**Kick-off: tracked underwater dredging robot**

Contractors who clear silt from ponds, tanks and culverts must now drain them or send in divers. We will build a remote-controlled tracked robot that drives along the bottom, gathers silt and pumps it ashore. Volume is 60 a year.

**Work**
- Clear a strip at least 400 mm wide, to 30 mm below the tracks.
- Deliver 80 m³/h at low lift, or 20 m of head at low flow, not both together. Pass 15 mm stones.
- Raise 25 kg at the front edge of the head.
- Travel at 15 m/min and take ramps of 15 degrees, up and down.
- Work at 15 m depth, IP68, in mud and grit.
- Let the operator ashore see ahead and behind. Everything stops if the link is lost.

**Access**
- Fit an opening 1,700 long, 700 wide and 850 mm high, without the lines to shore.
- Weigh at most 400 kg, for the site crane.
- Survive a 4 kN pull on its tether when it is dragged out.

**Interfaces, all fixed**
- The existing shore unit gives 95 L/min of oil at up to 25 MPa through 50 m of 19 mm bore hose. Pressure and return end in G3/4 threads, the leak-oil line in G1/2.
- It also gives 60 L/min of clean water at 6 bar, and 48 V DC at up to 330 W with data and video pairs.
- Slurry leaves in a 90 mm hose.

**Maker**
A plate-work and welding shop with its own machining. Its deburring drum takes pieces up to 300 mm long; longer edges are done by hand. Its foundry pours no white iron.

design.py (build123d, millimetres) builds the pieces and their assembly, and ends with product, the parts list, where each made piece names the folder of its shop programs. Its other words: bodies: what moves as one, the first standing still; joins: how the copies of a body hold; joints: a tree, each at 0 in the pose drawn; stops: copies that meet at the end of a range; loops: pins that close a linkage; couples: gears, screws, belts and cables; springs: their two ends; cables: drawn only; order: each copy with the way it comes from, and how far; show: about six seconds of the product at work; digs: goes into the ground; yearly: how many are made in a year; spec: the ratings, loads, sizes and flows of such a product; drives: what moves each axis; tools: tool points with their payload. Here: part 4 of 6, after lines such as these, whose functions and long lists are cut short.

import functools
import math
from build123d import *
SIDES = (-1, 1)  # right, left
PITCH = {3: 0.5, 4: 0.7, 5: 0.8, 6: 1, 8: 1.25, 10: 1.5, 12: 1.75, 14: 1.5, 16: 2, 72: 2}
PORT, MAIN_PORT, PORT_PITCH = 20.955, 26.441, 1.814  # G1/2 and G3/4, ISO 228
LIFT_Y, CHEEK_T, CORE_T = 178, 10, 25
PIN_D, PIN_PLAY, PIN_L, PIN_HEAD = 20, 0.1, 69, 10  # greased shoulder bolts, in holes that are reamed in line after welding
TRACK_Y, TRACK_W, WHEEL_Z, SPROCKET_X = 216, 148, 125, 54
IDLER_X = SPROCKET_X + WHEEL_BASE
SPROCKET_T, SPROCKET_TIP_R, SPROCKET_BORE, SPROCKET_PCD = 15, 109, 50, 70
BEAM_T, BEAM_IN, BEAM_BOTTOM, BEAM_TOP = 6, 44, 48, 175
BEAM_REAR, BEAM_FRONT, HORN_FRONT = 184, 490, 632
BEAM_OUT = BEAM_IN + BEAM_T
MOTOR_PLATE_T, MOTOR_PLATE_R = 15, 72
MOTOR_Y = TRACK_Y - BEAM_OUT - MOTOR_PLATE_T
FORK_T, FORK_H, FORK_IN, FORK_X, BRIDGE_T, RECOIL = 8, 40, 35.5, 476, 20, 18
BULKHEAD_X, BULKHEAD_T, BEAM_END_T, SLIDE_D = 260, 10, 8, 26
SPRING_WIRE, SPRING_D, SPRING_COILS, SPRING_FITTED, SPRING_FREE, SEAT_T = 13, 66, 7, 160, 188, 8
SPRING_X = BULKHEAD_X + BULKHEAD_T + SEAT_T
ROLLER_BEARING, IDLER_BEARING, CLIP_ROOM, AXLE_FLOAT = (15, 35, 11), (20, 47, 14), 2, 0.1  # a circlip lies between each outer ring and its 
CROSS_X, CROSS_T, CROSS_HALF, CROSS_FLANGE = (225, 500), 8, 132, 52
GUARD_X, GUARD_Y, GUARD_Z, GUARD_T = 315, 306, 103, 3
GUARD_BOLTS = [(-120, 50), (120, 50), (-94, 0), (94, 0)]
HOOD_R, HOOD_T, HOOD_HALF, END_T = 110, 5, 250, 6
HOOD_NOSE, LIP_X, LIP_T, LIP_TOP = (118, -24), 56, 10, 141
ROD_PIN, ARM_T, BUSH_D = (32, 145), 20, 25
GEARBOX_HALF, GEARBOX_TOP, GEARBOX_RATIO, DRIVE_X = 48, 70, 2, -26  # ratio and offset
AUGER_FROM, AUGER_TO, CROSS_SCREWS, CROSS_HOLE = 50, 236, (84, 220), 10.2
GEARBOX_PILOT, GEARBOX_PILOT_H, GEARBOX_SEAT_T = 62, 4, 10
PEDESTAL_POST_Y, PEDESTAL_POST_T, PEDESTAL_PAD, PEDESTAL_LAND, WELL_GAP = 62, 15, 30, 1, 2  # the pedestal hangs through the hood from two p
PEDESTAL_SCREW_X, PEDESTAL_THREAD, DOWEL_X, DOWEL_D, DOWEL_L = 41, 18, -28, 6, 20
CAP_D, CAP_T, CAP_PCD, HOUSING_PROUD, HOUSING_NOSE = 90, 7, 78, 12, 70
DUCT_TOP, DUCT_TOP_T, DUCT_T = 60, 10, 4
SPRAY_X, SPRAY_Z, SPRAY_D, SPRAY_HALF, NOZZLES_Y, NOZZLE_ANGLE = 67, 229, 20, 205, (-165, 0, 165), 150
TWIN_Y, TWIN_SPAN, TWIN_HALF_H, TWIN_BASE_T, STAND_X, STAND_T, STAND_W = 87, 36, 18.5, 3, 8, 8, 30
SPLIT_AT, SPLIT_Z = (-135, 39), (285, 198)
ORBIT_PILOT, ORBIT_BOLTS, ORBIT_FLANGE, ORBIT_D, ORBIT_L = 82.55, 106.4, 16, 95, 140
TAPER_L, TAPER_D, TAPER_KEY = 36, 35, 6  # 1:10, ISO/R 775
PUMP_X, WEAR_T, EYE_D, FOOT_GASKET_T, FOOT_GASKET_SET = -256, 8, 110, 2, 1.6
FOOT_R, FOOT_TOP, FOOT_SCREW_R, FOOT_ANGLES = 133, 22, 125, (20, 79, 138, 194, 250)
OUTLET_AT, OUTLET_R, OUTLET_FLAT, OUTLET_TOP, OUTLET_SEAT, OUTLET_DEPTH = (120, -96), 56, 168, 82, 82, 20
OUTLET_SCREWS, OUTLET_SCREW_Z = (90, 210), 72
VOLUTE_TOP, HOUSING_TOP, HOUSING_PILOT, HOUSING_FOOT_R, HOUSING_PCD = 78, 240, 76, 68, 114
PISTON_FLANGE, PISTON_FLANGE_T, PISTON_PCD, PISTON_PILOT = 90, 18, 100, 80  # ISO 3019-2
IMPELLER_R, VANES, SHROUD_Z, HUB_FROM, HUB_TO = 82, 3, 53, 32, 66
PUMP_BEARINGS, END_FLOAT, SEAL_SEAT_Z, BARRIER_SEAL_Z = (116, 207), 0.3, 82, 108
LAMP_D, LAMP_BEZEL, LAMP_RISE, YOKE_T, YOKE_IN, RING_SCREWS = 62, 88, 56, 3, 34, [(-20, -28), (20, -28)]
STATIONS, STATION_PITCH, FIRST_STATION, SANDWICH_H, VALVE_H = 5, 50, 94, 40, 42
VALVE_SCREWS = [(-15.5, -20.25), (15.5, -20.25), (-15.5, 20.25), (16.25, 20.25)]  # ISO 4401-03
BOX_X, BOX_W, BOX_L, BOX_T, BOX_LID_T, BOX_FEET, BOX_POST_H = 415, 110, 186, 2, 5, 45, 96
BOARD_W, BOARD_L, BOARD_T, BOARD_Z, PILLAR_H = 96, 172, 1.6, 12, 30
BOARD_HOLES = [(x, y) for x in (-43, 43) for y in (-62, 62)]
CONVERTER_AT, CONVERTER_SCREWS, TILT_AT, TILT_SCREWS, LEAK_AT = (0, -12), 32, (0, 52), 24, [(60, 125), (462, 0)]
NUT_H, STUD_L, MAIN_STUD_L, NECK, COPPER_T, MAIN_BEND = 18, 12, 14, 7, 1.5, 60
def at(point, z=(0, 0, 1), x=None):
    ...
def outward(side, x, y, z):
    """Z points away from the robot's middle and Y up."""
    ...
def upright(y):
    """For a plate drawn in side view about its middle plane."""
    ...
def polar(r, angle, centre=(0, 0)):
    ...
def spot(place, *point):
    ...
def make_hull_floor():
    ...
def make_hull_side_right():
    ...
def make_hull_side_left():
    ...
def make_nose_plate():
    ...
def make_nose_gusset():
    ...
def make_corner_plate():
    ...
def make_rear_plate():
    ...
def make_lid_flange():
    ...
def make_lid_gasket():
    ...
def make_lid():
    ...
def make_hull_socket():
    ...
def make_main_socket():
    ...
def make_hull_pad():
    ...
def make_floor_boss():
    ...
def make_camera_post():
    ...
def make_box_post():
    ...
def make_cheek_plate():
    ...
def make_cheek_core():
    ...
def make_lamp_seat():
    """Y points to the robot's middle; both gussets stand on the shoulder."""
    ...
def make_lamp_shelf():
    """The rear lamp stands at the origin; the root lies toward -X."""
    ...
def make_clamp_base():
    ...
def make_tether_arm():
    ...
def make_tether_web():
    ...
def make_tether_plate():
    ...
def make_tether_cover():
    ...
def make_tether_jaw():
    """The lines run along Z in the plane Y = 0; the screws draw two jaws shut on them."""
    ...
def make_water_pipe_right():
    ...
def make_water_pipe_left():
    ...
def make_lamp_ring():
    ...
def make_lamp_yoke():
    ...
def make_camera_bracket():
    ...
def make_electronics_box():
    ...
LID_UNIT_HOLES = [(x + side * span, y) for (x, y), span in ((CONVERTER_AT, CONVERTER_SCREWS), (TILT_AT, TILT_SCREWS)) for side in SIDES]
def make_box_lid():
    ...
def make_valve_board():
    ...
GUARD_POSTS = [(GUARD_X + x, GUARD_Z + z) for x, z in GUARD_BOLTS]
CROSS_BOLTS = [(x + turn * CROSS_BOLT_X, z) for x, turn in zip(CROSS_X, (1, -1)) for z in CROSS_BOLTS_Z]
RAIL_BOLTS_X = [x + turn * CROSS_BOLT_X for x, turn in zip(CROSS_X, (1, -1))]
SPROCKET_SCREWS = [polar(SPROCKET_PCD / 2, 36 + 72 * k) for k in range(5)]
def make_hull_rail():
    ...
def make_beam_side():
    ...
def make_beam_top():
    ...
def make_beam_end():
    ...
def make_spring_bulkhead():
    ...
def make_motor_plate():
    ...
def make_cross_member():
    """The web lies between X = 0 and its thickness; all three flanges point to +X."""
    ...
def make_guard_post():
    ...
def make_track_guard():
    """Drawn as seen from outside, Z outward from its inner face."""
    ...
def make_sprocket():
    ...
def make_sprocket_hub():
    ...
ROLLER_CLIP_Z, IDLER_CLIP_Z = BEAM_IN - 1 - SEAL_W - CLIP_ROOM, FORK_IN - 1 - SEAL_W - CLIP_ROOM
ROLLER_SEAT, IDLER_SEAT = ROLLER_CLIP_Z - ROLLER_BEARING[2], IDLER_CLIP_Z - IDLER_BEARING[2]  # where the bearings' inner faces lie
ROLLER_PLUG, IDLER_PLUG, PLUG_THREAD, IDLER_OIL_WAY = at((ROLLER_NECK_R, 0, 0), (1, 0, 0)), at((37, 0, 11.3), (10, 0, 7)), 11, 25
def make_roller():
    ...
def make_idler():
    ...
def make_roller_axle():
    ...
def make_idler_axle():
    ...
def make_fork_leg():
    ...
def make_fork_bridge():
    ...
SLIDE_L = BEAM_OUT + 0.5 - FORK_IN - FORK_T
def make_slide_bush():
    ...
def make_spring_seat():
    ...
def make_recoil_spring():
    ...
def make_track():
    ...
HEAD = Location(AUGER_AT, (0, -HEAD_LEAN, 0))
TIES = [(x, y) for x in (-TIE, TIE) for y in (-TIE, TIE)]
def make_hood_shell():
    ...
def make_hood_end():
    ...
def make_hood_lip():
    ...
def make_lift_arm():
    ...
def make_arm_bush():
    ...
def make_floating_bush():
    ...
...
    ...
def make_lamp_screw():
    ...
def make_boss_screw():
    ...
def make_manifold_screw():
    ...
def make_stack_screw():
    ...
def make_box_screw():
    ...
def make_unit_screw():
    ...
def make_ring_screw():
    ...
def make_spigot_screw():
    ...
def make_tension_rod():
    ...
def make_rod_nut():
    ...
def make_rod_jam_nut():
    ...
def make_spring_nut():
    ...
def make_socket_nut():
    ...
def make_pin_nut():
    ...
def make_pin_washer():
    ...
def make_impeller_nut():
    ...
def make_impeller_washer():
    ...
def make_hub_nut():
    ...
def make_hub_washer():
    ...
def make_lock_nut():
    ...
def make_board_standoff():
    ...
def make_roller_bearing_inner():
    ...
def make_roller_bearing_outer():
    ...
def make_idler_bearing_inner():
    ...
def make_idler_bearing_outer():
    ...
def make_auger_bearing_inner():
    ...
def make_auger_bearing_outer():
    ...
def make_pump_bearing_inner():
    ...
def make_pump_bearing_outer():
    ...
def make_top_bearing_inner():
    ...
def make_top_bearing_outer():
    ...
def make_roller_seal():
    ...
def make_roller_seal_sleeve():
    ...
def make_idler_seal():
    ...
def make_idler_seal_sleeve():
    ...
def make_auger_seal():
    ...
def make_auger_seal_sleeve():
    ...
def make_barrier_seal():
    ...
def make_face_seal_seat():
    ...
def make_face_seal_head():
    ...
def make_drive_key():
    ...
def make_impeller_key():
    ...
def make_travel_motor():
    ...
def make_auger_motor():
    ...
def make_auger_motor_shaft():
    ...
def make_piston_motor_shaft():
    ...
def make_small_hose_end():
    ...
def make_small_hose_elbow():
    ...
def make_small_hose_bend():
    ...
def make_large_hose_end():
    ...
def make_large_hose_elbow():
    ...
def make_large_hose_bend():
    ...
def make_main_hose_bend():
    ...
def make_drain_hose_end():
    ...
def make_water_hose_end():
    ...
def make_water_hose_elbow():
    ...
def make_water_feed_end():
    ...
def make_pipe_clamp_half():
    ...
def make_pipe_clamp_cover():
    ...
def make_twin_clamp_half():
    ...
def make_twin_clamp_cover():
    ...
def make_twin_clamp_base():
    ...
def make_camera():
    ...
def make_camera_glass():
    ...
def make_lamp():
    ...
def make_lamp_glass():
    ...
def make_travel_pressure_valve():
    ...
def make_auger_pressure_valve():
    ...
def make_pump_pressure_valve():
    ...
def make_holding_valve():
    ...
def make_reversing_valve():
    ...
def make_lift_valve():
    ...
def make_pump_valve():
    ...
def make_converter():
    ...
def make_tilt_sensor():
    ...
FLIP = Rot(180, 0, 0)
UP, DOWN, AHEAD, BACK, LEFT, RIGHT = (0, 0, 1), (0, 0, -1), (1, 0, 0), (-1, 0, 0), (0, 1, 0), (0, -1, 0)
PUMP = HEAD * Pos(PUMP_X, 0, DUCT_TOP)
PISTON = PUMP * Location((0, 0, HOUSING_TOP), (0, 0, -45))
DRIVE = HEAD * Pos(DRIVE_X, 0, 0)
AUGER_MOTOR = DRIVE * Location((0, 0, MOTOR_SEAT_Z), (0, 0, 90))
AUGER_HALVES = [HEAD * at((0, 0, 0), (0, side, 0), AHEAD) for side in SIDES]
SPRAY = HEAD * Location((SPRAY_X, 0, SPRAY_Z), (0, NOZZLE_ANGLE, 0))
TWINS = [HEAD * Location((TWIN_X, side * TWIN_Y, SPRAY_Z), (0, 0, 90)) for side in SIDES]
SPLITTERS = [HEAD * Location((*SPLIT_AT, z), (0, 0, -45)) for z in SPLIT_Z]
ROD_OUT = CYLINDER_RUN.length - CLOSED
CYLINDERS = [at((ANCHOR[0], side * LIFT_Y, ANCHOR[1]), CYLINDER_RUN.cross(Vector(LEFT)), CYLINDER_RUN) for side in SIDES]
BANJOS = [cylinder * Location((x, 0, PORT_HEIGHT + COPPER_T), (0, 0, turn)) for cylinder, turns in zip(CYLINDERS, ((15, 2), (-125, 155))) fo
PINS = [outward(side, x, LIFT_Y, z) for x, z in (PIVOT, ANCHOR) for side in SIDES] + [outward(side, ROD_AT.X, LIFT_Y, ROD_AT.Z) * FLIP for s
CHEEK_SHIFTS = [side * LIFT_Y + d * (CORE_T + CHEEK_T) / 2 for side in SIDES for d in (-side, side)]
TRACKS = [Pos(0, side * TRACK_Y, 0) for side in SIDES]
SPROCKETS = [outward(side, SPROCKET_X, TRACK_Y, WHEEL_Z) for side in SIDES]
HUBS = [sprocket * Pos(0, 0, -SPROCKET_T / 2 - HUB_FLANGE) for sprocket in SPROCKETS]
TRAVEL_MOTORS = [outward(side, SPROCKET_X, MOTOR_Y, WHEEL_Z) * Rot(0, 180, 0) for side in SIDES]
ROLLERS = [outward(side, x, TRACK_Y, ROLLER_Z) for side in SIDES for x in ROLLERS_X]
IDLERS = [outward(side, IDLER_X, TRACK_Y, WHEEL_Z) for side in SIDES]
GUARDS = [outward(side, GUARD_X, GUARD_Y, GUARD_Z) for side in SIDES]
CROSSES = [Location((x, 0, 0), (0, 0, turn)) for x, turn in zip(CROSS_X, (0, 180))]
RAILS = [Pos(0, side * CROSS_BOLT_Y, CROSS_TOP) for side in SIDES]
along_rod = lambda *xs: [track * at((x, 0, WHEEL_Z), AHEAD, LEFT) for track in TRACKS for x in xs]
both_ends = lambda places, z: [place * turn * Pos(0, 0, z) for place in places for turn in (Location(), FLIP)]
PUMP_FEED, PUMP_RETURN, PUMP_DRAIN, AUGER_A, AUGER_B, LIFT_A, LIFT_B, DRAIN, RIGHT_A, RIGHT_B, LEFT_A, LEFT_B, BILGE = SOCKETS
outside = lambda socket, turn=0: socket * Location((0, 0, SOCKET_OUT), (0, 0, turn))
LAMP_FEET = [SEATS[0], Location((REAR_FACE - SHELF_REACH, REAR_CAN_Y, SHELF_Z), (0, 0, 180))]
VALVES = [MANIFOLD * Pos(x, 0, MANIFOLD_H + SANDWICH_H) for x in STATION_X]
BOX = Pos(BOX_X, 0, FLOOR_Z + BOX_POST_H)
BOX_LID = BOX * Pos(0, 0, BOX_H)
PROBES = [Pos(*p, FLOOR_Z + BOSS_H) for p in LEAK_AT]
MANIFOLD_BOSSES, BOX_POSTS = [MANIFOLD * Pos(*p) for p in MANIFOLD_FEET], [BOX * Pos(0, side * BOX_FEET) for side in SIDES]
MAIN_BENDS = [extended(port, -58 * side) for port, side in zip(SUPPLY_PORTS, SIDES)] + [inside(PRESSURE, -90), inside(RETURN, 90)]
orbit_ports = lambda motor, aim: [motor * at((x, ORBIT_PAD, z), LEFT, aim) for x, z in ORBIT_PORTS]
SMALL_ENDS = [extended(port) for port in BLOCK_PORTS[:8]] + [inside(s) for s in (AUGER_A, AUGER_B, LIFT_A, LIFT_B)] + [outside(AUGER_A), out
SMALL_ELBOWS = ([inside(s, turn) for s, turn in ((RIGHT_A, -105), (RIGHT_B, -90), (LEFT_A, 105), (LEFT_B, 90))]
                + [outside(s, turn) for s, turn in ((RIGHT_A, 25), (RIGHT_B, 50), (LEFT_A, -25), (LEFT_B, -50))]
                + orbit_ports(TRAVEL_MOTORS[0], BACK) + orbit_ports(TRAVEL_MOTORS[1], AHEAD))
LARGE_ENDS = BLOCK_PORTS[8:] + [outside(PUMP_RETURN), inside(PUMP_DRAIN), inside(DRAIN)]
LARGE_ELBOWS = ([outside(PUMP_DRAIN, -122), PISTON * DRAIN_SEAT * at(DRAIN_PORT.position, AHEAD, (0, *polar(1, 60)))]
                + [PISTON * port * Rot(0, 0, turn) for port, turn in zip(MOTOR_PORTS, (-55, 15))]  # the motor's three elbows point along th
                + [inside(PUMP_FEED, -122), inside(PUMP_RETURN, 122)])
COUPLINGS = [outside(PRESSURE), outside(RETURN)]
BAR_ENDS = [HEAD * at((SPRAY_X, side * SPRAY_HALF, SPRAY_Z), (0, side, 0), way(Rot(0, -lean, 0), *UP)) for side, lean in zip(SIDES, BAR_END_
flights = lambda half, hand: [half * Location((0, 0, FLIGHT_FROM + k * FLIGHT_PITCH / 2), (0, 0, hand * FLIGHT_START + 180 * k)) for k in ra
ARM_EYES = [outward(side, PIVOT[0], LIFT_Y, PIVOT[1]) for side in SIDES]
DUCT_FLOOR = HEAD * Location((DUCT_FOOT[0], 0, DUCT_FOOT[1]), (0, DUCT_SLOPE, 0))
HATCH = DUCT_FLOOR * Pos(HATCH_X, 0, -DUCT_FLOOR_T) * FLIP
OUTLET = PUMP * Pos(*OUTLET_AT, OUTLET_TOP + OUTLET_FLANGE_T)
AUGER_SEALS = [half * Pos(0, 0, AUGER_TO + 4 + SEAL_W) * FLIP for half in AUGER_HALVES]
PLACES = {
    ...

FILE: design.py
    "Stack screw": [valve * Pos(x, y, VALVE_H) for valve in VALVES for x, y in VALVE_SCREWS],
    "Electronics box": [BOX],
    "Board standoff": [BOX * Pos(*p) for p in BOARD_HOLES],
    "Valve board": [BOX * Pos(0, 0, BOARD_Z)],
    "Box pillar": [BOX * Pos(*p, BOARD_Z + BOARD_T) for p in BOARD_HOLES],
    "Box lid": [BOX_LID],
    "Box screw": [BOX_LID * Pos(*p, BOX_LID_T) for p in BOARD_HOLES],
    "Converter": [BOX_LID * Pos(*CONVERTER_AT, BOX_LID_T)],
    "Tilt sensor": [BOX_LID * Pos(*TILT_AT, BOX_LID_T)],
    "Unit screw": [BOX_LID * Pos(*p, BOX_LID_T + 3) for p in LID_UNIT_HOLES],
    "Leak probe": PROBES,
    "Boss screw": [post * Pos(0, 0, BOX_T) for post in BOX_POSTS] + [probe * Pos(0, 0, 4) for probe in PROBES],
    "Ring screw": [foot * Pos(x, y, YOKE_T) for foot in LAMP_FEET for x, y in RING_SCREWS],
    "Small hose end": SMALL_ENDS,
    "Small hose elbow": SMALL_ELBOWS,
    "Small hose bend": [outside(AUGER_B, -150), outside(LIFT_A, 150)],
    "Large hose end": LARGE_ENDS,
    "Large hose elbow": LARGE_ELBOWS,
    "Large hose bend": [outside(PUMP_FEED, -70)],
    "Quick coupling": COUPLINGS,
    "Main hose bend": MAIN_BENDS,
    "Drain hose end": [outside(DRAIN, -80)],
    "Cross member": CROSSES,
    "Hull screw": [rail * Pos(x, 0, -CROSS_T) * FLIP for rail in RAILS for x in RAIL_BOLTS_X],
    "Frame screw": [outward(side, x, MOTOR_Y - CROSS_T, z) * FLIP for side in SIDES for x, z in CROSS_BOLTS],
    "Beam top": [track * Pos(BEAM_REAR, 0, BEAM_TOP) for track in TRACKS],
    "Beam side": [upright(side * (TRACK_Y + d * (BEAM_IN + BEAM_T / 2))) for side in SIDES for d in SIDES],
    "Beam end": [track * at((BEAM_REAR - BEAM_END_T, 0, 0), AHEAD, LEFT) for track in TRACKS],
    "Spring bulkhead": along_rod(BULKHEAD_X),
    "Motor plate": [upright(side * (MOTOR_Y + MOTOR_PLATE_T / 2)) for side in SIDES],
    "Guard post": [outward(side, x, TRACK_Y + BEAM_OUT, z) for side in SIDES for x, z in GUARD_POSTS],
    "Track guard": GUARDS,
    "Guard screw": [guard * Pos(x, z, GUARD_T) for guard in GUARDS for x, z in GUARD_BOLTS],
    "Track": [upright(side * TRACK_Y) * Pos(SPROCKET_X, WHEEL_Z) for side in SIDES],
    "Travel motor": TRAVEL_MOTORS,
    "Travel shaft": [motor * Rot(0, 0, 180) for motor in TRAVEL_MOTORS],
    "Motor screw": [motor * Pos(side * ORBIT_BOLTS / 2, 0, ORBIT_FLANGE) for motor in TRAVEL_MOTORS + [AUGER_MOTOR] for side in SIDES],
    "Sprocket hub": HUBS,
    "Hub washer": [hub * Pos(0, 0, TAPER_L + 2) for hub in HUBS],
    "Hub nut": [hub * Pos(0, 0, TAPER_L + 6) for hub in HUBS],
    "Sprocket": SPROCKETS,
    "Sprocket screw": [sprocket * Pos(x, y, SPROCKET_T / 2) for sprocket in SPROCKETS for x, y in SPROCKET_SCREWS],
    "Roller": ROLLERS,
    "Roller axle": ROLLERS,
    "Roller bearing inner": both_ends(ROLLERS, ROLLER_SEAT),
    "Roller bearing outer": both_ends(ROLLERS, ROLLER_SEAT),
    "Roller circlip": both_ends(ROLLERS, ROLLER_CLIP_Z),
    "Roller seal": both_ends(ROLLERS, ROLLER_CLIP_Z + CLIP_ROOM),
    "Roller seal sleeve": both_ends(ROLLERS, ROLLER_CLIP_Z + CLIP_ROOM),

    "Roller screw": both_ends(ROLLERS, BEAM_OUT),
    "Idler": IDLERS,
    "Idler axle": IDLERS,
    "Idler bearing inner": both_ends(IDLERS, IDLER_SEAT),
    "Idler bearing outer": both_ends(IDLERS, IDLER_SEAT),
    "Idler circlip": both_ends(IDLERS, IDLER_CLIP_Z),
    "Idler seal": both_ends(IDLERS, IDLER_CLIP_Z + CLIP_ROOM),
    "Idler seal sleeve": both_ends(IDLERS, IDLER_CLIP_Z + CLIP_ROOM),
    "Oil plug": [port * Pos(0, 0, -0.5) for port in [roller * ROLLER_PLUG for roller in ROLLERS] + [idler * IDLER_PLUG for idler in IDLERS] + [PUMP * port for port in OIL_PORTS]],
    "Slide bush": both_ends(IDLERS, FORK_IN + FORK_T),
    "Idler screw": both_ends(IDLERS, FORK_IN + FORK_T + SLIDE_L),
    "Fork leg": [upright(side * TRACK_Y + d * (FORK_IN + FORK_T / 2)) * Pos(IDLER_X, WHEEL_Z) for side in SIDES for d in SIDES],
    "Fork bridge": along_rod(FORK_X),
    "Tension rod": along_rod(FORK_X + BRIDGE_T - 1),
    "Rod nut": along_rod(BULKHEAD_X - 14.8),
    "Spring nut": along_rod(SPRING_X + SPRING_FITTED + SEAT_T),
    "Rod jam nut": along_rod(BULKHEAD_X - 22.8, FORK_X - 8),
    "Spring seat": [place * turn for rod_axis in along_rod(SPRING_X) for place, turn in ((rod_axis, Pos(0, 0, -SEAT_T)), (rod_axis, Pos(0, 0, SPRING_FITTED + SEAT_T) * FLIP))],
    "Recoil spring": along_rod(SPRING_X),
    "Hood shell": [HEAD],
    "Hood end": [HEAD * upright(side * (HOOD_HALF + END_T / 2)) for side in SIDES],
    "Hood lip": [HEAD * Pos(LIP_X, 0, HOOD_R)],
    "Lift arm": [HEAD * upright(side * LIFT_Y) for side in SIDES],
    "Arm bush": [place * FLIP for place in both_ends(ARM_EYES[:1], ARM_T / 2)],
    "Floating bush": ARM_EYES[1:],
    "Rod lug": [HEAD * upright(y) for y in CHEEK_SHIFTS],
    "Pivot bolt": [pin * Pos(0, 0, PIN_GRIP / 2) for pin in PINS],
    "Pin washer": [pin * FLIP * Pos(0, 0, PIN_GRIP / 2) for pin in PINS],
    "Pin nut": [pin * FLIP * Pos(0, 0, PIN_GRIP / 2 + 3) for pin in PINS],
    "Grease nipple": [pin * FLIP * Pos(0, 0, PIN_L - PIN_GRIP / 2) for pin in PINS],
    "Cylinder barrel": CYLINDERS,
    "Cylinder rod": [cylinder * Pos(ROD_OUT, 0, 0) for cylinder in CYLINDERS],
    "Rod eye": [cylinder * Pos(ROD_OUT, 0, 0) for cylinder in CYLINDERS],
    "Banjo": BANJOS,
    "Banjo ring": [banjo * Pos(0, 0, z) for z in (-COPPER_T, BANJO_H) for banjo in BANJOS],
    "Banjo bolt": [banjo * Pos(0, 0, BANJO_H + COPPER_T) for banjo in BANJOS],
    "Duct top": [PUMP],
    "Duct wall": [HEAD],
    "Duct floor": [DUCT_FLOOR],
    "Duct hatch": [HATCH],
    "Hatch screw": [HATCH * Pos(x, y, DUCT_T) for x, y in HATCH_SCREWS],
    "Gearbox seat": [DRIVE * Pos(0, 0, GEARBOX_TOP)],
    "Pedestal": [DRIVE * Pos(0, 0, GEARBOX_TOP + GEARBOX_SEAT_T)],
    "Motor seat": [DRIVE * Pos(0, 0, MOTOR_SEAT_Z)],
    "Pedestal post": [HEAD * upright(side * PEDESTAL_POST_Y) for side in SIDES],
    "Pedestal dowel": [DRIVE * Pos(*p, POST_TOP - DOWEL_L / 2) for p in DOWELS],
    "Pedestal screw": [DRIVE * Pos(*p, MOTOR_SEAT_Z) for p in PEDESTAL_SCREWS],
    "Tie screw": [DRIVE * Pos(x, y, MOTOR_SEAT_Z - TIE_SINK) for x, y in TIES],
    "Gearbox case": [HEAD],
    "Gearbox input": [DRIVE],
    "Gearbox output": AUGER_HALVES[:1],
    "Drive shaft": [DRIVE],
    "Drive key": [DRIVE * Pos(0, 0, z) for z in DRIVE_KEYS],
    "Jaw coupling": [DRIVE * Pos(0, 0, JAW_Z)],
    "Auger motor": [AUGER_MOTOR],
    "Auger motor shaft": [DRIVE * Pos(0, 0, MOTOR_SEAT_Z)],
    "Auger tube": AUGER_HALVES,
    "Flight right": flights(AUGER_HALVES[0], 1),
    "Flight left": flights(AUGER_HALVES[1], -1),
    "Cross screw": [half * at((AUGER_SEAT, 0, z), AHEAD) for half in AUGER_HALVES for z in CROSS_SCREWS],
    "Stub axle": AUGER_HALVES,
    "Auger housing": AUGER_HALVES,
    "Auger seal": AUGER_SEALS,
    "Auger seal sleeve": AUGER_SEALS,
    "Auger bearing inner": [half * Pos(0, 0, BEARING_FACE - 16) for half in AUGER_HALVES],
    "Auger bearing outer": [half * Pos(0, 0, BEARING_FACE - 16) for half in AUGER_HALVES],
    "Cap gasket": [half * Pos(0, 0, BEARING_FACE) for half in AUGER_HALVES],
    "Bearing cap": [half * Pos(0, 0, BEARING_FACE + FLOAT) for half in AUGER_HALVES],
    "Cap screw": [half * Pos(x, y, BEARING_FACE + FLOAT + CAP_T) for half in AUGER_HALVES for x, y in CAP_SCREWS],
    "Clamp stand": [HEAD * Pos(0, side * TWIN_Y, 0) for side in SIDES],
    "Twin clamp base": [twin * Pos(0, 0, -TWIN_HALF_H - TWIN_BASE_T) for twin in TWINS],
    "Twin clamp half": both_ends(TWINS, 0),
    "Twin clamp cover": [twin * Pos(0, 0, TWIN_HALF_H) for twin in TWINS],
    "Twin clamp screw": [twin * Pos(0, 0, TWIN_HALF_H + 5) for twin in TWINS],
    "Spray bar": [SPRAY],
    "Nozzle": [SPRAY * Pos(0, y, SPRAY_D / 2) for y in NOZZLES_Y],
    "Water hose elbow": BAR_ENDS,
    "Splitter post": [HEAD * Location((*SPLIT_AT, 0), (0, 0, -45)) * upright(SPLIT_OFFSET + STAND_T)],
    "Hose splitter": SPLITTERS,
    "Wear plate": [PUMP],
    "Volute gasket": [PUMP * Pos(0, 0, WEAR_T)],
    "Volute": [PUMP],
    "Pump housing": [PUMP],
    "Foot screw": [PUMP * Pos(x, y, FOOT_TOP) for x, y in FOOT_SCREWS],
    "Pump screw": [PUMP * Pos(x, y, VOLUTE_TOP + HOUSING_FOOT_T) for x, y in HOUSING_SCREWS],
    "Pump shaft": [PUMP],
    "Pump bearing inner": [PUMP * Pos(0, 0, PUMP_BEARINGS[0])],
    "Pump bearing outer": [PUMP * Pos(0, 0, PUMP_BEARINGS[0])],
    "Top bearing inner": [PUMP * Pos(0, 0, PUMP_BEARINGS[1])],
    "Top bearing outer": [PUMP * Pos(0, 0, PUMP_BEARINGS[1])],
    "Bearing spacer": [PUMP * Pos(0, 0, THRUST_Z)],
    "Pump circlip": [PUMP * Pos(0, 0, CLIP_Z)],
    "Barrier seal": [PUMP * Pos(0, 0, BARRIER_SEAL_Z)],
    "Face seal seat": [PUMP * Pos(0, 0, SEAL_SEAT_Z)],
    "Face seal head": [PUMP * Pos(0, 0, HUB_TO)],
    "Impeller": [PUMP],
    "Impeller key": [PUMP * Pos(0, 0, IMPELLER_KEY_Z)],
    "Impeller washer": [PUMP * Pos(0, 0, HUB_FROM) * FLIP],
    "Impeller nut": [PUMP * Pos(0, 0, HUB_FROM - 3) * FLIP],
    "Outlet bush": [OUTLET],
    "Spigot": [OUTLET],
    "Spigot seal": [OUTLET * Pos(0, 0, RING_GROOVE + RING_GROOVE_W / 2)],
    "Spigot screw": [PUMP * at((*polar(SCREW_GROOVE_R + 12, a, OUTLET_AT), OUTLET_SCREW_Z), polar(1, a)) for a in OUTLET_SCREWS],
    "Motor seal": [PUMP * Pos(0, 0, sum(MOTOR_GROOVE) / 2)],
    "Piston motor": [PISTON],
    "Piston motor shaft": [PUMP * Pos(0, 0, HOUSING_TOP)],
    "Piston motor screw": [PUMP * Pos(x, y, HOUSING_TOP + PISTON_FLANGE_T) for x, y in PISTON_SCREWS],
    "Drain elbow": [PISTON * DRAIN_SEAT],
    "Drain valve": [PISTON * DRAIN_SEAT],
}

if __name__ == "__main__":
    built = functools.cache(lambda make: make())
    assembly = Compound(children=[
        *[place * built(make_hull_floor) for place in PLACES["Hull floor"]],  # Hull floor
        *[place * built(make_hull_side_right) for place in PLACES["Hull side right"]],  # Hull side right
        *[place * built(make_hull_side_left) for place in PLACES["Hull side left"]],  # Hull side left
        *[place * built(make_nose_plate) for place in PLACES["Nose plate"]],  # Nose plate
        *[place * built(make_nose_gusset) for place in PLACES["Nose gusset"]],  # Nose gusset
        *[place * built(make_corner_plate) for place in PLACES["Corner plate"]],  # Corner plate
        *[place * built(make_rear_plate) for place in PLACES["Rear plate"]],  # Rear plate
        *[place * built(make_lid_flange) for place in PLACES["Lid flange"]],  # Lid flange
        *[place * built(make_lid_gasket) for place in PLACES["Lid gasket"]],  # Lid gasket
        *[place * built(make_lid) for place in PLACES["Lid"]],  # Lid
        *[place * built(make_lid_screw) for place in PLACES["Lid screw"]],  # Lid screw
        *[place * built(make_hull_socket) for place in PLACES["Hull socket"]],  # Hull socket
        *[place * built(make_main_socket) for place in PLACES["Main socket"]],  # Main socket
        *[place * built(make_relief_valve) for place in PLACES["Relief valve"]],  # Relief valve
        *[place * built(make_bilge_ring) for place in PLACES["Bilge ring"]],  # Bilge ring
        *[place * built(make_bilge_plug) for place in PLACES["Bilge plug"]],  # Bilge plug
        *[place * built(make_tether_socket) for place in PLACES["Tether socket"]],  # Tether socket
        *[place * built(make_tether_plug) for place in PLACES["Tether plug"]],  # Tether plug
        *[place * built(make_socket_nut) for place in PLACES["Socket nut"]],  # Socket nut
        *[place * built(make_hull_rail) for place in PLACES["Hull rail"]],  # Hull rail
        *[place * built(make_hull_pad) for place in PLACES["Hull pad"]],  # Hull pad
        *[place * built(make_camera_post) for place in PLACES["Camera post"]],  # Camera post
        *[place * built(make_floor_boss) for place in PLACES["Floor boss"]],  # Floor boss
        *[place * built(make_box_post) for place in PLACES["Box post"]],  # Box post
        *[place * built(make_cheek_plate) for place in PLACES["Cheek plate"]],  # Cheek plate
        *[place * built(make_cheek_core) for place in PLACES["Cheek core"]],  # Cheek core
        *[place * built(make_eye_bolt) for place in PLACES["Eye bolt"]],  # Eye bolt
        *[place * built(make_swivel_eye) for place in PLACES["Swivel eye"]],  # Swivel eye
        *[place * built(make_cable_gland) for place in PLACES["Cable gland"]],  # Cable gland
        *[place * built(make_lamp_seat) for place in PLACES["Lamp seat"]],  # Lamp seat
        *[place * built(make_lamp_shelf) for place in PLACES["Lamp shelf"]],  # Lamp shelf
        *[place * built(make_lamp_ring) for place in PLACES["Lamp ring"]],  # Lamp ring
        *[place * built(make_lamp_yoke) for place in PLACES["Lamp yoke"]],  # Lamp yoke
        *[place * built(make_lamp) for place in PLACES["Lamp"]],  # Lamp
        *[place * built(make_lamp_glass) for place in PLACES["Lamp glass"]],  # Lamp glass
        *[place * built(make_lamp_screw) for place in PLACES["Lamp screw"]],  # Lamp screw
        *[place * built(make_camera_bracket) for place in PLACES["Camera bracket"]],  # Camera bracket
        *[place * built(make_bracket_screw) for place in PLACES["Bracket screw"]],  # Bracket screw
        *[place * built(make_camera) for place in PLACES["Camera"]],  # Camera
        *[place * built(make_camera_glass) for place in PLACES["Camera glass"]],  # Camera glass
        *[place * built(make_camera_screw) for place in PLACES["Camera screw"]],  # Camera screw
        *[place * built(make_tether_arm) for place in PLACES["Tether arm"]],  # Tether arm
        *[place * built(make_tether_web) for place in PLACES["Tether web"]],  # Tether web
        *[place * built(make_tether_plate) for place in PLACES["Tether plate"]],  # Tether plate
        *[place * built(make_tether_jaw) for place in PLACES["Tether jaw"]],  # Tether jaw
        *[place * built(make_tether_cover) for place in PLACES["Tether cover"]],  # Tether cover
        *[place * built(make_tether_screw) for place in PLACES["Tether screw"]],  # Tether screw
        *[place * built(make_tow_eye) for place in PLACES["Tow eye"]],  # Tow eye
        *[place * built(make_lock_nut) for place in PLACES["Lock nut"]],  # Lock nut
        *[place * built(make_clamp_base) for place in PLACES["Clamp base"]],  # Clamp base
        *[place * built(make_pipe_clamp_half) for place in PLACES["Pipe clamp half"]],  # Pipe clamp half
        *[place * built(make_pipe_clamp_cover) for place in PLACES["Pipe clamp cover"]],  # Pipe clamp cover
        *[place * built(make_pipe_clamp_screw) for place in PLACES["Pipe clamp screw"]],  # Pipe clamp screw
        *[place * built(make_water_pipe_right) for place in PLACES["Water pipe right"]],  # Water pipe right
        *[place * built(make_water_pipe_left) for place in PLACES["Water pipe left"]],  # Water pipe left
        *[place * built(make_pipe_tee) for place in PLACES["Pipe tee"]],  # Pipe tee
        *[place * built(make_water_feed_end) for place in PLACES["Water feed end"]],  # Water feed end
        *[place * built(make_water_hose_end) for place in PLACES["Water hose end"]],  # Water hose end
        *[place * built(make_manifold) for place in PLACES["Manifold"]],  # Manifold
        *[place * built(make_manifold_screw) for place in PLACES["Manifold screw"]],  # Manifold screw
        *[place * built(make_port_extension) for place in PLACES["Port extension"]],  # Port extension
        *[place * built(make_main_extension) for place in PLACES["Main extension"]],  # Main extension
        *[place * built(make_flow_regulator) for place in PLACES["Flow regulator"]],  # Flow regulator
        *[place * built(make_reversing_valve) for place in PLACES["Reversing valve"]],  # Reversing valve
        *[place * built(make_lift_valve) for place in PLACES["Lift valve"]],  # Lift valve
        *[place * built(make_pump_valve) for place in PLACES["Pump valve"]],  # Pump valve
        *[place * built(make_travel_pressure_valve) for place in PLACES["Travel pressure valve"]],  # Travel pressure valve
        *[place * built(make_auger_pressure_valve) for place in PLACES["Auger pressure valve"]],  # Auger pressure valve
        *[place * built(make_holding_valve) for place in PLACES["Holding valve"]],  # Holding valve
        *[place * built(make_pump_pressure_valve) for place in PLACES["Pump pressure valve"]],  # Pump pressure valve
        *[place * built(make_stack_screw) for place in PLACES["Stack screw"]],  # Stack screw
        *[place * built(make_electronics_box) for place in PLACES["Electronics box"]],  # Electronics box
        *[place * built(make_board_standoff) for place in PLACES["Board standoff"]],  # Board standoff
        *[place * built(make_valve_board) for place in PLACES["Valve board"]],  # Valve board
        *[place * built(make_box_pillar) for place in PLACES["Box pillar"]],  # Box pillar
        *[place * built(make_box_lid) for place in PLACES["Box lid"]],  # Box lid
        *[place * built(make_box_screw) for place in PLACES["Box screw"]],  # Box screw
        *[place * built(make_converter) for place in PLACES["Converter"]],  # Converter
        *[place * built(make_tilt_sensor) for place in PLACES["Tilt sensor"]],  # Tilt sensor
        *[place * built(make_unit_screw) for place in PLACES["Unit screw"]],  # Unit screw
        *[place * built(make_leak_probe) for place in PLACES["Leak probe"]],  # Leak probe
        *[place * built(make_boss_screw) for place in PLACES["Boss screw"]],  # Boss screw
        *[place * built(make_ring_screw) for place in PLACES["Ring screw"]],  # Ring screw
        *[place * built(make_small_hose_end) for place in PLACES["Small hose end"]],  # Small hose end
        *[place * built(make_small_hose_elbow) for place in PLACES["Small hose elbow"]],  # Small hose elbow
        *[place * built(make_small_hose_bend) for place in PLACES["Small hose bend"]],  # Small hose bend
        *[place * built(make_large_hose_end) for place in PLACES["Large hose end"]],  # Large hose end
        *[place * built(make_large_hose_elbow) for place in PLACES["Large hose elbow"]],  # Large hose elbow
        *[place * built(make_large_hose_bend) for place in PLACES["Large hose bend"]],  # Large hose bend
        *[place * built(make_quick_coupling) for place in PLACES["Quick coupling"]],  # Quick coupling
        *[place * built(make_main_hose_bend) for place in PLACES["Main hose bend"]],  # Main hose bend
        *[place * built(make_drain_hose_end) for place in PLACES["Drain hose end"]],  # Drain hose end
        *[place * built(make_cross_member) for place in PLACES["Cross member"]],  # Cross member
        *[place * built(make_hull_screw) for place in PLACES["Hull screw"]],  # Hull screw
        *[place * built(make_frame_screw) for place in PLACES["Frame screw"]],  # Frame screw
        *[place * built(make_beam_top) for place in PLACES["Beam top"]],  # Beam top
        *[place * built(make_beam_side) for place in PLACES["Beam side"]],  # Beam side
        *[place * built(make_beam_end) for place in PLACES["Beam end"]],  # Beam end
        *[place * built(make_spring_bulkhead) for place in PLACES["Spring bulkhead"]],  # Spring bulkhead
        *[place * built(make_motor_plate) for place in PLACES["Motor plate"]],  # Motor plate
        *[place * built(make_guard_post) for place in PLACES["Guard post"]],  # Guard post
        *[place * built(make_track_guard) for place in PLACES["Track guard"]],  # Track guard
        *[place * built(make_guard_screw) for place in PLACES["Guard screw"]],  # Guard screw
        *[place * built(make_track) for place in PLACES["Track"]],  # Track
        *[place * built(make_travel_motor) for place in PLACES["Travel motor"]],  # Travel motor
        *[place * built(make_travel_shaft) for place in PLACES["Travel shaft"]],  # Travel shaft
        *[place * built(make_motor_screw) for place in PLACES["Motor screw"]],  # Motor screw
        *[place * built(make_sprocket_hub) for place in PLACES["Sprocket hub"]],  # Sprocket hub
        *[place * built(make_hub_washer) for place in PLACES["Hub washer"]],  # Hub washer
        *[place * built(make_hub_nut) for place in PLACES["Hub nut"]],  # Hub nut
        *[place * built(make_sprocket) for place in PLACES["Sprocket"]],  # Sprocket
        *[place * built(make_sprocket_screw) for place in PLACES["Sprocket screw"]],  # Sprocket screw
        *[place * built(make_roller) for place in PLACES["Roller"]],  # Roller
        *[place * built(make_roller_axle) for place in PLACES["Roller axle"]],  # Roller axle
        *[place * built(make_roller_bearing_inner) for place in PLACES["Roller bearing inner"]],  # Roller bearing inner
        *[place * built(make_roller_bearing_outer) for place in PLACES["Roller bearing outer"]],  # Roller bearing outer
        *[place * built(make_roller_circlip) for place in PLACES["Roller circlip"]],  # Roller circlip
        *[place * built(make_roller_seal) for place in PLACES["Roller seal"]],  # Roller seal
        *[place * built(make_roller_seal_sleeve) for place in PLACES["Roller seal sleeve"]],  # Roller seal sleeve
        *[place * built(make_roller_screw) for place in PLACES["Roller screw"]],  # Roller screw
        *[place * built(make_idler) for place in PLACES["Idler"]],  # Idler
        *[place * built(make_idler_axle) for place in PLACES["Idler axle"]],  # Idler axle
        *[place * built(make_idler_bearing_inner) for place in PLACES["Idler bearing inner"]],  # Idler bearing inner
        *[place * built(make_idler_bearing_outer) for place in PLACES["Idler bearing outer"]],  # Idler bearing outer
        *[place * built(make_idler_circlip) for place in PLACES["Idler circlip"]],  # Idler circlip
        *[place * built(make_idler_seal) for place in PLACES["Idler seal"]],  # Idler seal
        *[place * built(make_idler_seal_sleeve) for place in PLACES["Idler seal sleeve"]],  # Idler seal sleeve
        *[place * built(make_oil_plug) for place in PLACES["Oil plug"]],  # Oil plug
        *[place * built(make_slide_bush) for place in PLACES["Slide bush"]],  # Slide bush
        *[place * built(make_idler_screw) for place in PLACES["Idler screw"]],  # Idler screw
        *[place * built(make_fork_leg) for place in PLACES["Fork leg"]],  # Fork leg
        *[place * built(make_fork_bridge) for place in PLACES["Fork bridge"]],  # Fork bridge
        *[place * built(make_tension_rod) for place in PLACES["Tension rod"]],  # Tension rod
        *[place * built(make_rod_nut) for place in PLACES["Rod nut"]],  # Rod nut
        *[place * built(make_spring_nut) for place in PLACES["Spring nut"]],  # Spring nut
        *[place * built(make_rod_jam_nut) for place in PLACES["Rod jam nut"]],  # Rod jam nut
        *[place * built(make_spring_seat) for place in PLACES["Spring seat"]],  # Spring seat
        *[place * built(make_recoil_spring) for place in PLACES["Recoil spring"]],  # Recoil spring
        *[place * built(make_hood_shell) for place in PLACES["Hood shell"]],  # Hood shell
        *[place * built(make_hood_end) for place in PLACES["Hood end"]],  # Hood end
        *[place * built(make_hood_lip) for place in PLACES["Hood lip"]],  # Hood lip
        *[place * built(make_lift_arm) for place in PLACES["Lift arm"]],  # Lift arm
        *[place * built(make_arm_bush) for place in PLACES["Arm bush"]],  # Arm bush
        *[place * built(make_floating_bush) for place in PLACES["Floating bush"]],  # Floating bush
        *[place * built(make_rod_lug) for place in PLACES["Rod lug"]],  # Rod lug
        *[place * built(make_pivot_bolt) for place in PLACES["Pivot bolt"]],  # Pivot bolt
        *[place * built(make_pin_washer) for place in PLACES["Pin washer"]],  # Pin washer
        *[place * built(make_pin_nut) for place in PLACES["Pin nut"]],  # Pin nut
        *[place * built(make_grease_nipple) for place in PLACES["Grease nipple"]],  # Grease nipple
        *[place * built(make_cylinder_barrel) for place in PLACES["Cylinder barrel"]],  # Cylinder barrel
        *[place * built(make_cylinder_rod) for place in PLACES["Cylinder rod"]],  # Cylinder rod
        *[place * built(make_rod_eye) for place in PLACES["Rod eye"]],  # Rod eye
        *[place * built(make_banjo) for place in PLACES["Banjo"]],  # Banjo
        *[place * built(make_banjo_ring) for place in PLACES["Banjo ring"]],  # Banjo ring
        *[place * built(make_banjo_bolt) for place in PLACES["Banjo bolt"]],  # Banjo bolt
        *[place * built(make_duct_top) for place in PLACES["Duct top"]],  # Duct top
        *[place * built(make_duct_wall) for place in PLACES["Duct wall"]],  # Duct wall
        *[place * built(make_duct_floor) for place in PLACES["Duct floor"]],  # Duct floor
        *[place * built(make_duct_hatch) for place in PLACES["Duct hatch"]],  # Duct hatch
        *[place * built(make_hatch_screw) for place in PLACES["Hatch screw"]],  # Hatch screw
        *[place * built(make_gearbox_seat) for place in PLACES["Gearbox seat"]],  # Gearbox seat
        *[place * built(make_pedestal) for place in PLACES["Pedestal"]],  # Pedestal
        *[place * built(make_motor_seat) for place in PLACES["Motor seat"]],  # Motor seat
        *[place * built(make_pedestal_post) for place in PLACES["Pedestal post"]],  # Pedestal post

        *[place * built(make_pedestal_dowel) for place in PLACES["Pedestal dowel"]],  # Pedestal dowel
        *[place * built(make_pedestal_screw) for place in PLACES["Pedestal screw"]],  # Pedestal screw
        *[place * built(make_tie_screw) for place in PLACES["Tie screw"]],  # Tie screw
        *[place * built(make_gearbox_case) for place in PLACES["Gearbox case"]],  # Gearbox case
        *[place * built(make_gearbox_input) for place in PLACES["Gearbox input"]],  # Gearbox input
        *[place * built(make_gearbox_output) for place in PLACES["Gearbox output"]],  # Gearbox output
        *[place * built(make_drive_shaft) for place in PLACES["Drive shaft"]],  # Drive shaft
        *[place * built(make_drive_key) for place in PLACES["Drive key"]],  # Drive key
        *[place * built(make_jaw_coupling) for place in PLACES["Jaw coupling"]],  # Jaw coupling
        *[place * built(make_auger_motor) for place in PLACES["Auger motor"]],  # Auger motor
        *[place * built(make_auger_motor_shaft) for place in PLACES["Auger motor shaft"]],  # Auger motor shaft
        *[place * built(make_auger_tube) for place in PLACES["Auger tube"]],  # Auger tube
        *[place * built(make_flight_right) for place in PLACES["Flight right"]],  # Flight right
        *[place * built(make_flight_left) for place in PLACES["Flight left"]],  # Flight left
        *[place * built(make_cross_screw) for place in PLACES["Cross screw"]],  # Cross screw
        *[place * built(make_stub_axle) for place in PLACES["Stub axle"]],  # Stub axle
        *[place * built(make_auger_housing) for place in PLACES["Auger housing"]],  # Auger housing
        *[place * built(make_auger_seal) for place in PLACES["Auger seal"]],  # Auger seal
        *[place * built(make_auger_seal_sleeve) for place in PLACES["Auger seal sleeve"]],  # Auger seal sleeve
        *[place * built(make_auger_bearing_inner) for place in PLACES["Auger bearing inner"]],  # Auger bearing inner
        *[place * built(make_auger_bearing_outer) for place in PLACES["Auger bearing outer"]],  # Auger bearing outer
        *[place * built(make_cap_gasket) for place in PLACES["Cap gasket"]],  # Cap gasket
        *[place * built(make_bearing_cap) for place in PLACES["Bearing cap"]],  # Bearing cap
        *[place * built(make_cap_screw) for place in PLACES["Cap screw"]],  # Cap screw
        *[place * built(make_clamp_stand) for place in PLACES["Clamp stand"]],  # Clamp stand
        *[place * built(make_twin_clamp_base) for place in PLACES["Twin clamp base"]],  # Twin clamp base
        *[place * built(make_twin_clamp_half) for place in PLACES["Twin clamp half"]],  # Twin clamp half
        *[place * built(make_twin_clamp_cover) for place in PLACES["Twin clamp cover"]],  # Twin clamp cover
        *[place * built(make_twin_clamp_screw) for place in PLACES["Twin clamp screw"]],  # Twin clamp screw
        *[place * built(make_spray_bar) for place in PLACES["Spray bar"]],  # Spray bar
        *[place * built(make_nozzle) for place in PLACES["Nozzle"]],  # Nozzle
        *[place * built(make_water_hose_elbow) for place in PLACES["Water hose elbow"]],  # Water hose elbow
        *[place * built(make_splitter_post) for place in PLACES["Splitter post"]],  # Splitter post
        *[place * built(make_hose_splitter) for place in PLACES["Hose splitter"]],  # Hose splitter
        *[place * built(make_wear_plate) for place in PLACES["Wear plate"]],  # Wear plate
        *[place * built(make_volute_gasket) for place in PLACES["Volute gasket"]],  # Volute gasket
        *[place * built(make_volute) for place in PLACES["Volute"]],  # Volute
        *[place * built(make_pump_housing) for place in PLACES["Pump housing"]],  # Pump housing
        *[place * built(make_foot_screw) for place in PLACES["Foot screw"]],  # Foot screw
        *[place * built(make_pump_screw) for place in PLACES["Pump screw"]],  # Pump screw
        *[place * built(make_pump_shaft) for place in PLACES["Pump shaft"]],  # Pump shaft
        *[place * built(make_pump_bearing_inner) for place in PLACES["Pump bearing inner"]],  # Pump bearing inner
        *[place * built(make_pump_bearing_outer) for place in PLACES["Pump bearing outer"]],  # Pump bearing outer
        *[place * built(make_top_bearing_inner) for place in PLACES["Top bearing inner"]],  # Top bearing inner
        *[place * built(make_top_bearing_outer) for place in PLACES["Top bearing outer"]],  # Top bearing outer
        *[place * built(make_bearing_spacer) for place in PLACES["Bearing spacer"]],  # Bearing spacer
        *[place * built(make_pump_circlip) for place in PLACES["Pump circlip"]],  # Pump circlip
        *[place * built(make_barrier_seal) for place in PLACES["Barrier seal"]],  # Barrier seal
        *[place * built(make_face_seal_seat) for place in PLACES["Face seal seat"]],  # Face seal seat
        *[place * built(make_face_seal_head) for place in PLACES["Face seal head"]],  # Face seal head
        *[place * built(make_impeller) for place in PLACES["Impeller"]],  # Impeller
        *[place * built(make_impeller_key) for place in PLACES["Impeller key"]],  # Impeller key
        *[place * built(make_impeller_washer) for place in PLACES["Impeller washer"]],  # Impeller washer
        *[place * built(make_impeller_nut) for place in PLACES["Impeller nut"]],  # Impeller nut
        *[place * built(make_outlet_bush) for place in PLACES["Outlet bush"]],  # Outlet bush
        *[place * built(make_spigot) for place in PLACES["Spigot"]],  # Spigot
        *[place * built(make_spigot_seal) for place in PLACES["Spigot seal"]],  # Spigot seal
        *[place * built(make_spigot_screw) for place in PLACES["Spigot screw"]],  # Spigot screw
        *[place * built(make_motor_seal) for place in PLACES["Motor seal"]],  # Motor seal
        *[place * built(make_piston_motor) for place in PLACES["Piston motor"]],  # Piston motor
        *[place * built(make_piston_motor_shaft) for place in PLACES["Piston motor shaft"]],  # Piston motor shaft
        *[place * built(make_piston_motor_screw) for place in PLACES["Piston motor screw"]],  # Piston motor screw
        *[place * built(make_drain_elbow) for place in PLACES["Drain elbow"]],  # Drain elbow
        *[place * built(make_drain_valve) for place in PLACES["Drain valve"]],  # Drain valve
    ])


def copies(name, *numbers):
    return [f"{name}-{n}" for n in numbers or range(1, len(PLACES[name]) + 1)]


def every(*names):
    return [copy for name in names for copy in copies(name)]


def share(k, of, *names):
    """The k-th of so many equal shares of each piece's copies."""
    return [copy for name in names for n in [len(PLACES[name]) // of] for copy in copies(name)[k * n:(k + 1) * n]]


def numbers(v):
    return [round(c, 4) for c in v]


def made(name, material, finish, **more):
    return {name: {"folder": name.lower().replace(" ", "_"), "material": material, "finish": finish, **more}}


def bought(name, what, finish=None, grams=None, threads=(), material="steel", **more):
    entry = {"bought": what, **({"finish": finish} if finish else {}), **({"material": material, "grams": grams} if grams else {}), **more}
    return {name: {**entry, **({"threads": list(threads)} if threads else {})}}


def thread(male, d, place, length, pitch=None):
    """From the origin of a place, down its Z."""
    return {"male": male, "d": d, "pitch": pitch or (PORT_PITCH if d in (PORT, MAIN_PORT) else PITCH[d]), "from": numbers(place.position), "to": numbers(spot(place, 0, 0, -length))}


GREEN, YELLOW, BLUE, BLACK = "#0c8a70 paint", "#e8cf1c paint", "#1c74dc paint", "#17191c paint"
RUST, SCALE = "#a9813f oiled steel", "#3d414c oiled steel"  # hood, arms and auger are left unpainted
FLAKE = "#24262a zinc flake"  # with a black top coat, ISO 10683
S235, S355, C45, A2 = "mild steel S235", "structural steel S355", "steel C45", "stainless steel 304"
STUD, PORT_DEPTH = [thread(True, PORT, Location(), STUD_L)], STUD_L + 2
MAIN_STUD, SEALED = [thread(True, MAIN_PORT, Location(), MAIN_STUD_L)], "stud with captive NBR face seal, ISO 1179-2"
ORBIT_THREADS = [thread(False, PORT, port, PORT_DEPTH) for port in orbit_ports(Location(), AHEAD)]
TRAVEL_UNIT = "orbital hydraulic motor 200 cm3, SAE A flange, 35 taper shaft, high-pressure shaft seal, 300 N m at 11 MPa"
AUGER_UNIT = "orbital hydraulic motor 80 cm3, SAE A flange, corrosion-resistant version with a stainless 25 keyed shaft, high-pressure shaft seal, 140 N m at 13 MPa"
PISTON_UNIT = "bent-axis piston hydraulic motor 25 cm3, 80 pilot, high-pressure shaft seal for 10 bar in the case, 75 N m at 20 MPa, 2500 rpm"
GEARBOX_UNIT = "hypoid right-angle gearbox 2:1, 62 pilot, stainless shafts, two cross-drilled 30 mm outputs, oil filled, 300 N m"
CYLINDER_UNIT = "hydraulic cylinder 40/22 x 70 with stop tube, plain eyes 40 across with wrapped bronze bushes for 20 mm pins, 250 bar"
CAMERA_UNIT, LAMP_UNIT, SEAL_UNIT = "underwater camera with a ring of LED floodlights 24 V 18 W, IP68", "underwater LED spot lamp 24 V 9 W, IP68", "mechanical face seal 25 mm, silicon carbide"
SINGLE_CLAMP, TWIN_CLAMP = "pipe clamp DIN 3015-1, 20 mm", "twin pipe clamp DIN 3015-3, 20 mm"
CONNECTOR_UNIT = "wet-mate bulkhead connector with locking sleeve, 8 poles, 10 A, M16 x 1.5 with O-ring"
pivot_threads = lambda d, y: [thread(False, d, outward(side, 0, y, 0), 12) for side in SIDES]
